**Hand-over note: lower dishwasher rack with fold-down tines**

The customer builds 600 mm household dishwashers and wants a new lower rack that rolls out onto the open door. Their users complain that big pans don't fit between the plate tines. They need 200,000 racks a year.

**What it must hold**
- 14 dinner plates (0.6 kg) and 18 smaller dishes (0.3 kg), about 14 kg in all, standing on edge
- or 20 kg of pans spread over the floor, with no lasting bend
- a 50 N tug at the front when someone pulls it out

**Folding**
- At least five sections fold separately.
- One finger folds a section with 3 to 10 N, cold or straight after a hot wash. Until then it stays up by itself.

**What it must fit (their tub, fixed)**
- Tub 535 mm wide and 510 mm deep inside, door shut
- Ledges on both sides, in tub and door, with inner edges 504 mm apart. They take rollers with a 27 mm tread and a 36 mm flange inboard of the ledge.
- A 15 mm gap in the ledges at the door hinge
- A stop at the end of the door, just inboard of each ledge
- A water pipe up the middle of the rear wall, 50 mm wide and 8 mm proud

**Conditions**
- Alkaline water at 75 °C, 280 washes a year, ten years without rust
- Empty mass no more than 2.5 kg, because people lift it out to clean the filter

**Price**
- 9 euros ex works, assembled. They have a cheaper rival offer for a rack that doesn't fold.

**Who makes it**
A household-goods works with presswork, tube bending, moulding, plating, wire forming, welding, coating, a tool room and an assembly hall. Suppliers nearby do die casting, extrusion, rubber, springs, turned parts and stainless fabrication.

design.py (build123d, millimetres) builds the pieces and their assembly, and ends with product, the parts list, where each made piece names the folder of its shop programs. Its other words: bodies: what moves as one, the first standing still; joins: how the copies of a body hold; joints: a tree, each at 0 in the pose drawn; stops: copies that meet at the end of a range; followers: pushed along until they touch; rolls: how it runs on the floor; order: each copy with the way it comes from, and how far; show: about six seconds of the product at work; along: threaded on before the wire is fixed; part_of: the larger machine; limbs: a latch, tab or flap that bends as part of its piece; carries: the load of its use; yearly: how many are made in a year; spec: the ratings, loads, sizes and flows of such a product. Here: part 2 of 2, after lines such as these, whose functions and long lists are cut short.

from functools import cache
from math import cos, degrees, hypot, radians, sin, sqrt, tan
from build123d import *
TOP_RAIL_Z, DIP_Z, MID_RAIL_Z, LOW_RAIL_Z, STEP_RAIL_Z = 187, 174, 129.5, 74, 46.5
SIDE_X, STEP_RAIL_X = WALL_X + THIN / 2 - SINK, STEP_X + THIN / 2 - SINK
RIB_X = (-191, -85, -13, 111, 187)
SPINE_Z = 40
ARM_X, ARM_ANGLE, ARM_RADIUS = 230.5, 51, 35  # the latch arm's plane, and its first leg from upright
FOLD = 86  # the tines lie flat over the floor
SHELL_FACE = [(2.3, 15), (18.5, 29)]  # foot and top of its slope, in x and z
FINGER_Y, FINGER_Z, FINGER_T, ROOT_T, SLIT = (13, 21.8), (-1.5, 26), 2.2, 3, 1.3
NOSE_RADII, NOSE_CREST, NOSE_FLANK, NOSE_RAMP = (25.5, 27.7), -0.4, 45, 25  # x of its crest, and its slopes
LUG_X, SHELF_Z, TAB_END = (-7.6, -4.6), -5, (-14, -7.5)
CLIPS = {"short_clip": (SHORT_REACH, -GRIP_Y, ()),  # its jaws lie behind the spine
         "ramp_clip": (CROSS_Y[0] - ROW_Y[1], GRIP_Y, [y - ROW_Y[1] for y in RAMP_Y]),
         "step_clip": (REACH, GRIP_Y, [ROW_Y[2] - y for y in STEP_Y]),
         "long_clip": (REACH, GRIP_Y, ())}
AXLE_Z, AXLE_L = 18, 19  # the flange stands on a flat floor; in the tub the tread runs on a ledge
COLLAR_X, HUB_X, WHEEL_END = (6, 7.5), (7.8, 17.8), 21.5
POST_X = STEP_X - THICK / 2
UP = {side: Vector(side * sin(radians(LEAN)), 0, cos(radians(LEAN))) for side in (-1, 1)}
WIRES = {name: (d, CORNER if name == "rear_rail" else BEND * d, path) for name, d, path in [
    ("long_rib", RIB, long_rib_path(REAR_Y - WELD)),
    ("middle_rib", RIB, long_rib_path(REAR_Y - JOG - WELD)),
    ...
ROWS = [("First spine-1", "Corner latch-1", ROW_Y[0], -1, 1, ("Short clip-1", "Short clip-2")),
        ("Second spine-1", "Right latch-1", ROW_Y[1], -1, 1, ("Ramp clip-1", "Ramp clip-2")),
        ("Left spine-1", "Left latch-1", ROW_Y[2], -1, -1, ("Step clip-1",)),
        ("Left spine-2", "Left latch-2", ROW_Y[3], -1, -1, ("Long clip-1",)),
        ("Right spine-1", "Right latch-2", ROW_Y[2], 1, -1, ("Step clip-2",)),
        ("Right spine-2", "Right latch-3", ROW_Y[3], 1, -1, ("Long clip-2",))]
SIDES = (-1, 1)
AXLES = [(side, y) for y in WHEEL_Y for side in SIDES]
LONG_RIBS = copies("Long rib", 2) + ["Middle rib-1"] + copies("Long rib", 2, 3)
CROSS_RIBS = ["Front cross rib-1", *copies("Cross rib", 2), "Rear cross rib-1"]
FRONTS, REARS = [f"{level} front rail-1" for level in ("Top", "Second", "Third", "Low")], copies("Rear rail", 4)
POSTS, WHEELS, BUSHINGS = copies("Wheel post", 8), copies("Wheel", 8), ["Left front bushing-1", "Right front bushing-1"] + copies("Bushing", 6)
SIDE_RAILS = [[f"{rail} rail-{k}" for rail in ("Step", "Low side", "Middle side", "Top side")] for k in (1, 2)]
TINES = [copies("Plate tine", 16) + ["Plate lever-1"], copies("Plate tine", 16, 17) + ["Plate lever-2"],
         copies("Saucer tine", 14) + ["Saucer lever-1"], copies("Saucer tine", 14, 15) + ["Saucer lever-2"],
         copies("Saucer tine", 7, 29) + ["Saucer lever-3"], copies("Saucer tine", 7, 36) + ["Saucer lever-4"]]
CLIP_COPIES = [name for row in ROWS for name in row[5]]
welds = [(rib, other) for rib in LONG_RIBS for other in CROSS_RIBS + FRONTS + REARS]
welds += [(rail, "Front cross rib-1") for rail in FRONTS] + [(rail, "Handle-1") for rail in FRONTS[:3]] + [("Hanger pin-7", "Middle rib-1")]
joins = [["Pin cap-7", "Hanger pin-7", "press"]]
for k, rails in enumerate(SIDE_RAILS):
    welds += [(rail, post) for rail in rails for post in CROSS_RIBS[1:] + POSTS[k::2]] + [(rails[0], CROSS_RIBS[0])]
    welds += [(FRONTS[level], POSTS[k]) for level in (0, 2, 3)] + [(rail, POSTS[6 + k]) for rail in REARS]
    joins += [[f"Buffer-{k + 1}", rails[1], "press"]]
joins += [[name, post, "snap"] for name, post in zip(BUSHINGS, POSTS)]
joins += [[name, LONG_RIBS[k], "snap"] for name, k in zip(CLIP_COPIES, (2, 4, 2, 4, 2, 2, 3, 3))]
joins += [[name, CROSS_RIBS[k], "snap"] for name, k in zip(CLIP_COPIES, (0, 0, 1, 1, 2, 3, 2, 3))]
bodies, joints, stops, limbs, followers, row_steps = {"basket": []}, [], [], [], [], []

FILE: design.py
for n, ((spine, holder, y, side, way, clips), tines) in enumerate(zip(ROWS, TINES), 1):
    row, pin, stay, caps = f"row {n}", f"Hanger pin-{n}", f"Lever stay-{n}", [f"Cap-{n}", f"Pin cap-{n}"]
    bodies[row] = [spine, *tines, stay, pin, *caps]
    welds += [(wire, spine) for wire in tines + [stay, pin]] + [(stay, tines[-1])]
    joins += [[caps[0], tines[-1], "press"], [caps[1], pin, "press"], [holder, SIDE_RAILS[side > 0][0], "snap"]]
    joins += [[spine, seat, "snap"] for seat in (holder, *clips)]  # snapped in, and free to turn
    joints += [{"name": row, "type": "hinge", "on": "basket", "moves": row, "at": [side * ARM_X, y, SPINE_Z], "axis": [-way, 0, 0], "range": [0, FOLD], "holds_by": [holder, spine]}]
    stops += [{"joint": row, "at": at, "between": [spine, holder]} for at in (0, FOLD)]
    x0, x1 = sorted(-side * way * x for x in (NOSE_CREST - 0.5, 20))
    limbs += [{"name": f"finger {n}", "of": holder, "box": [[x0, FINGER_Y[0] - 0.5, FINGER_Z[0]], [x1, FINGER_Y[1] + 0.5, FINGER_Z[1] + 0.5]],
               "at": [side * (ARM_X + SHELL_FACE[0][0] + FINGER_T / 2), y - way * sum(FINGER_Y) / 2, SPINE_Z + FINGER_Z[0]], "axis": [0, side, 0], "range": [0, 7.5]}]  # it bends along its length
    followers += [{"joint": f"finger {n}", "between": [f"finger {n}", spine], "toward": -1}]
    # the row is slid into the latch's bearing with its far end raised, then pressed down into the clips
    tilt = degrees(5.2 / (ARM_X - side * RIB_X[2 if side < 0 else 3]))
    row_steps += [{"group": row, "steps": [{"put": [spine]}, {"put": tines + [pin], "from": [0, 1, 0], "travel": 20}, {"put": [stay], "from": [0, 1, 0], "travel": 20},
                                           {"put": caps[:1], "from": list(UP[side]), "travel": 30}, {"put": caps[1:], "from": [0, 0, -1], "travel": 12}]},
                  {"put": [f"@{row}"], "turn": {"at": [side * (ARM_X + sum(LUG_X) / 2), y, SPINE_Z + 8], "axis": [0, side, 0], "angle": tilt}, "path": [[0, way * 8, 0], [0, 0, 200]]}]
for name, hub, (side, y) in zip(WHEELS, BUSHINGS, AXLES):
    joins += [[name, hub, "snap"]]
    bodies[name.lower()] = [name]
    joints += [{"name": name.lower(), "type": "hinge", "on": "basket", "moves": name.lower(), "at": [side * (POST_X + sum(HUB_X) / 2), y, AXLE_Z], "axis": [1, 0, 0]}]

order = [{"put": CROSS_RIBS}, {"put": LONG_RIBS, "from": [0, 0, 1], "travel": 200}]
for k, side in enumerate(SIDES):
    order += [{"put": SIDE_RAILS[k], "from": [side, 0, 0], "travel": 40}, {"put": POSTS[k::2], "from": [-side, 0, 0], "travel": 35}]
order += [{"put": REARS, "from": [0, 1, 0], "travel": 50}, {"put": FRONTS, "from": [0, -1, 0], "travel": 110},
          {"put": ["Handle-1"], "from": [0, 0, 1], "travel": 80}, {"put": ["Hanger pin-7"], "from": [0, 1, 0], "travel": 30},
          {"put": ["Pin cap-7"], "from": [1, 0, 0], "travel": 12}, {"put": CLIP_COPIES, "from": [0, 0, 1], "travel": 30}]
for k, side in enumerate(SIDES):
    # each latch is hooked over the low rail and swung onto the step rail
    order += [{"put": [row[1] for row in ROWS if row[3] == side], "turn": {"at": [side * (SIDE_X - 3), 0, LOW_RAIL_Z], "axis": [0, side, 0], "angle": 11}, "path": [[0, 0, 5.2], [-side * 30, 0, 0]]},
              {"put": [f"Buffer-{k + 1}"], "from": [-side, 0, 0], "travel": 12},
              {"put": BUSHINGS[k::2], "from": [side, 0, 0], "travel": 30}, {"put": WHEELS[k::2], "from": [side, 0, 0], "travel": 20}]

MOULDED = {"acetal (POM)": [("#96918f", ["right_latch", "left_latch", "corner_latch", *CLIPS, "bushing", "left_front_bushing", "right_front_bushing"])],
           "PP": [("#8b817b", ["wheel"])],
           "TPE": [("#8b817b", ["buffer"]), ("#96918f", ["pin_cap"]), ("#33335f", ["cap"])]}  # soft, to stretch over coated wire
STEEL = "structural steel S355"
pieces = {name: (STEEL, "#aba8a9 paint") for name in WIRES}
pieces |= {name: (material, f"{colour} plastic") for material, lots in MOULDED.items() for colour, names in lots for name in names}

product = {
    "name": "Lower dishwasher rack with folding tines",
    "yearly": 200000,
    "part_of": "dishwasher",
    "pieces": {name.replace("_", " ").capitalize(): {"folder": name, "material": material, "finish": finish} for name, (material, finish) in pieces.items()},
    "bodies": bodies,
    "joins": [[a, b, "weld"] for a, b in welds] + joins,
    "joints": joints,
    "stops": stops,
    "limbs": limbs,
    "followers": followers,
    "rolls": {"along": [0, -1, 0], "wheels": [[name.lower(), name] for name in WHEELS]},
    "order": order + row_steps,
    "carries": [{"on": LONG_RIBS + CROSS_RIBS, "newtons": 220},  # pans, on the floor
                {"on": [row[0] for row in ROWS], "newtons": 160}],
    "spec": {"size": [524, 499, 224.5], "loads": [{"joint": f"row {n}", "newtons": 20} for n in (1, 5)]},
    "show": [{"move": {"roll": 150}, "seconds": 1.2},
             {"move": {"row 1": FOLD, "row 2": FOLD}, "seconds": 1.2},
             {"move": {f"row {n}": FOLD for n in (3, 4, 5, 6)}, "seconds": 1.2},
             {"move": {f"row {n}": 0 for n in range(1, 7)}, "seconds": 1.4},
             {"move": {"roll": 0}, "seconds": 1.2}],
}
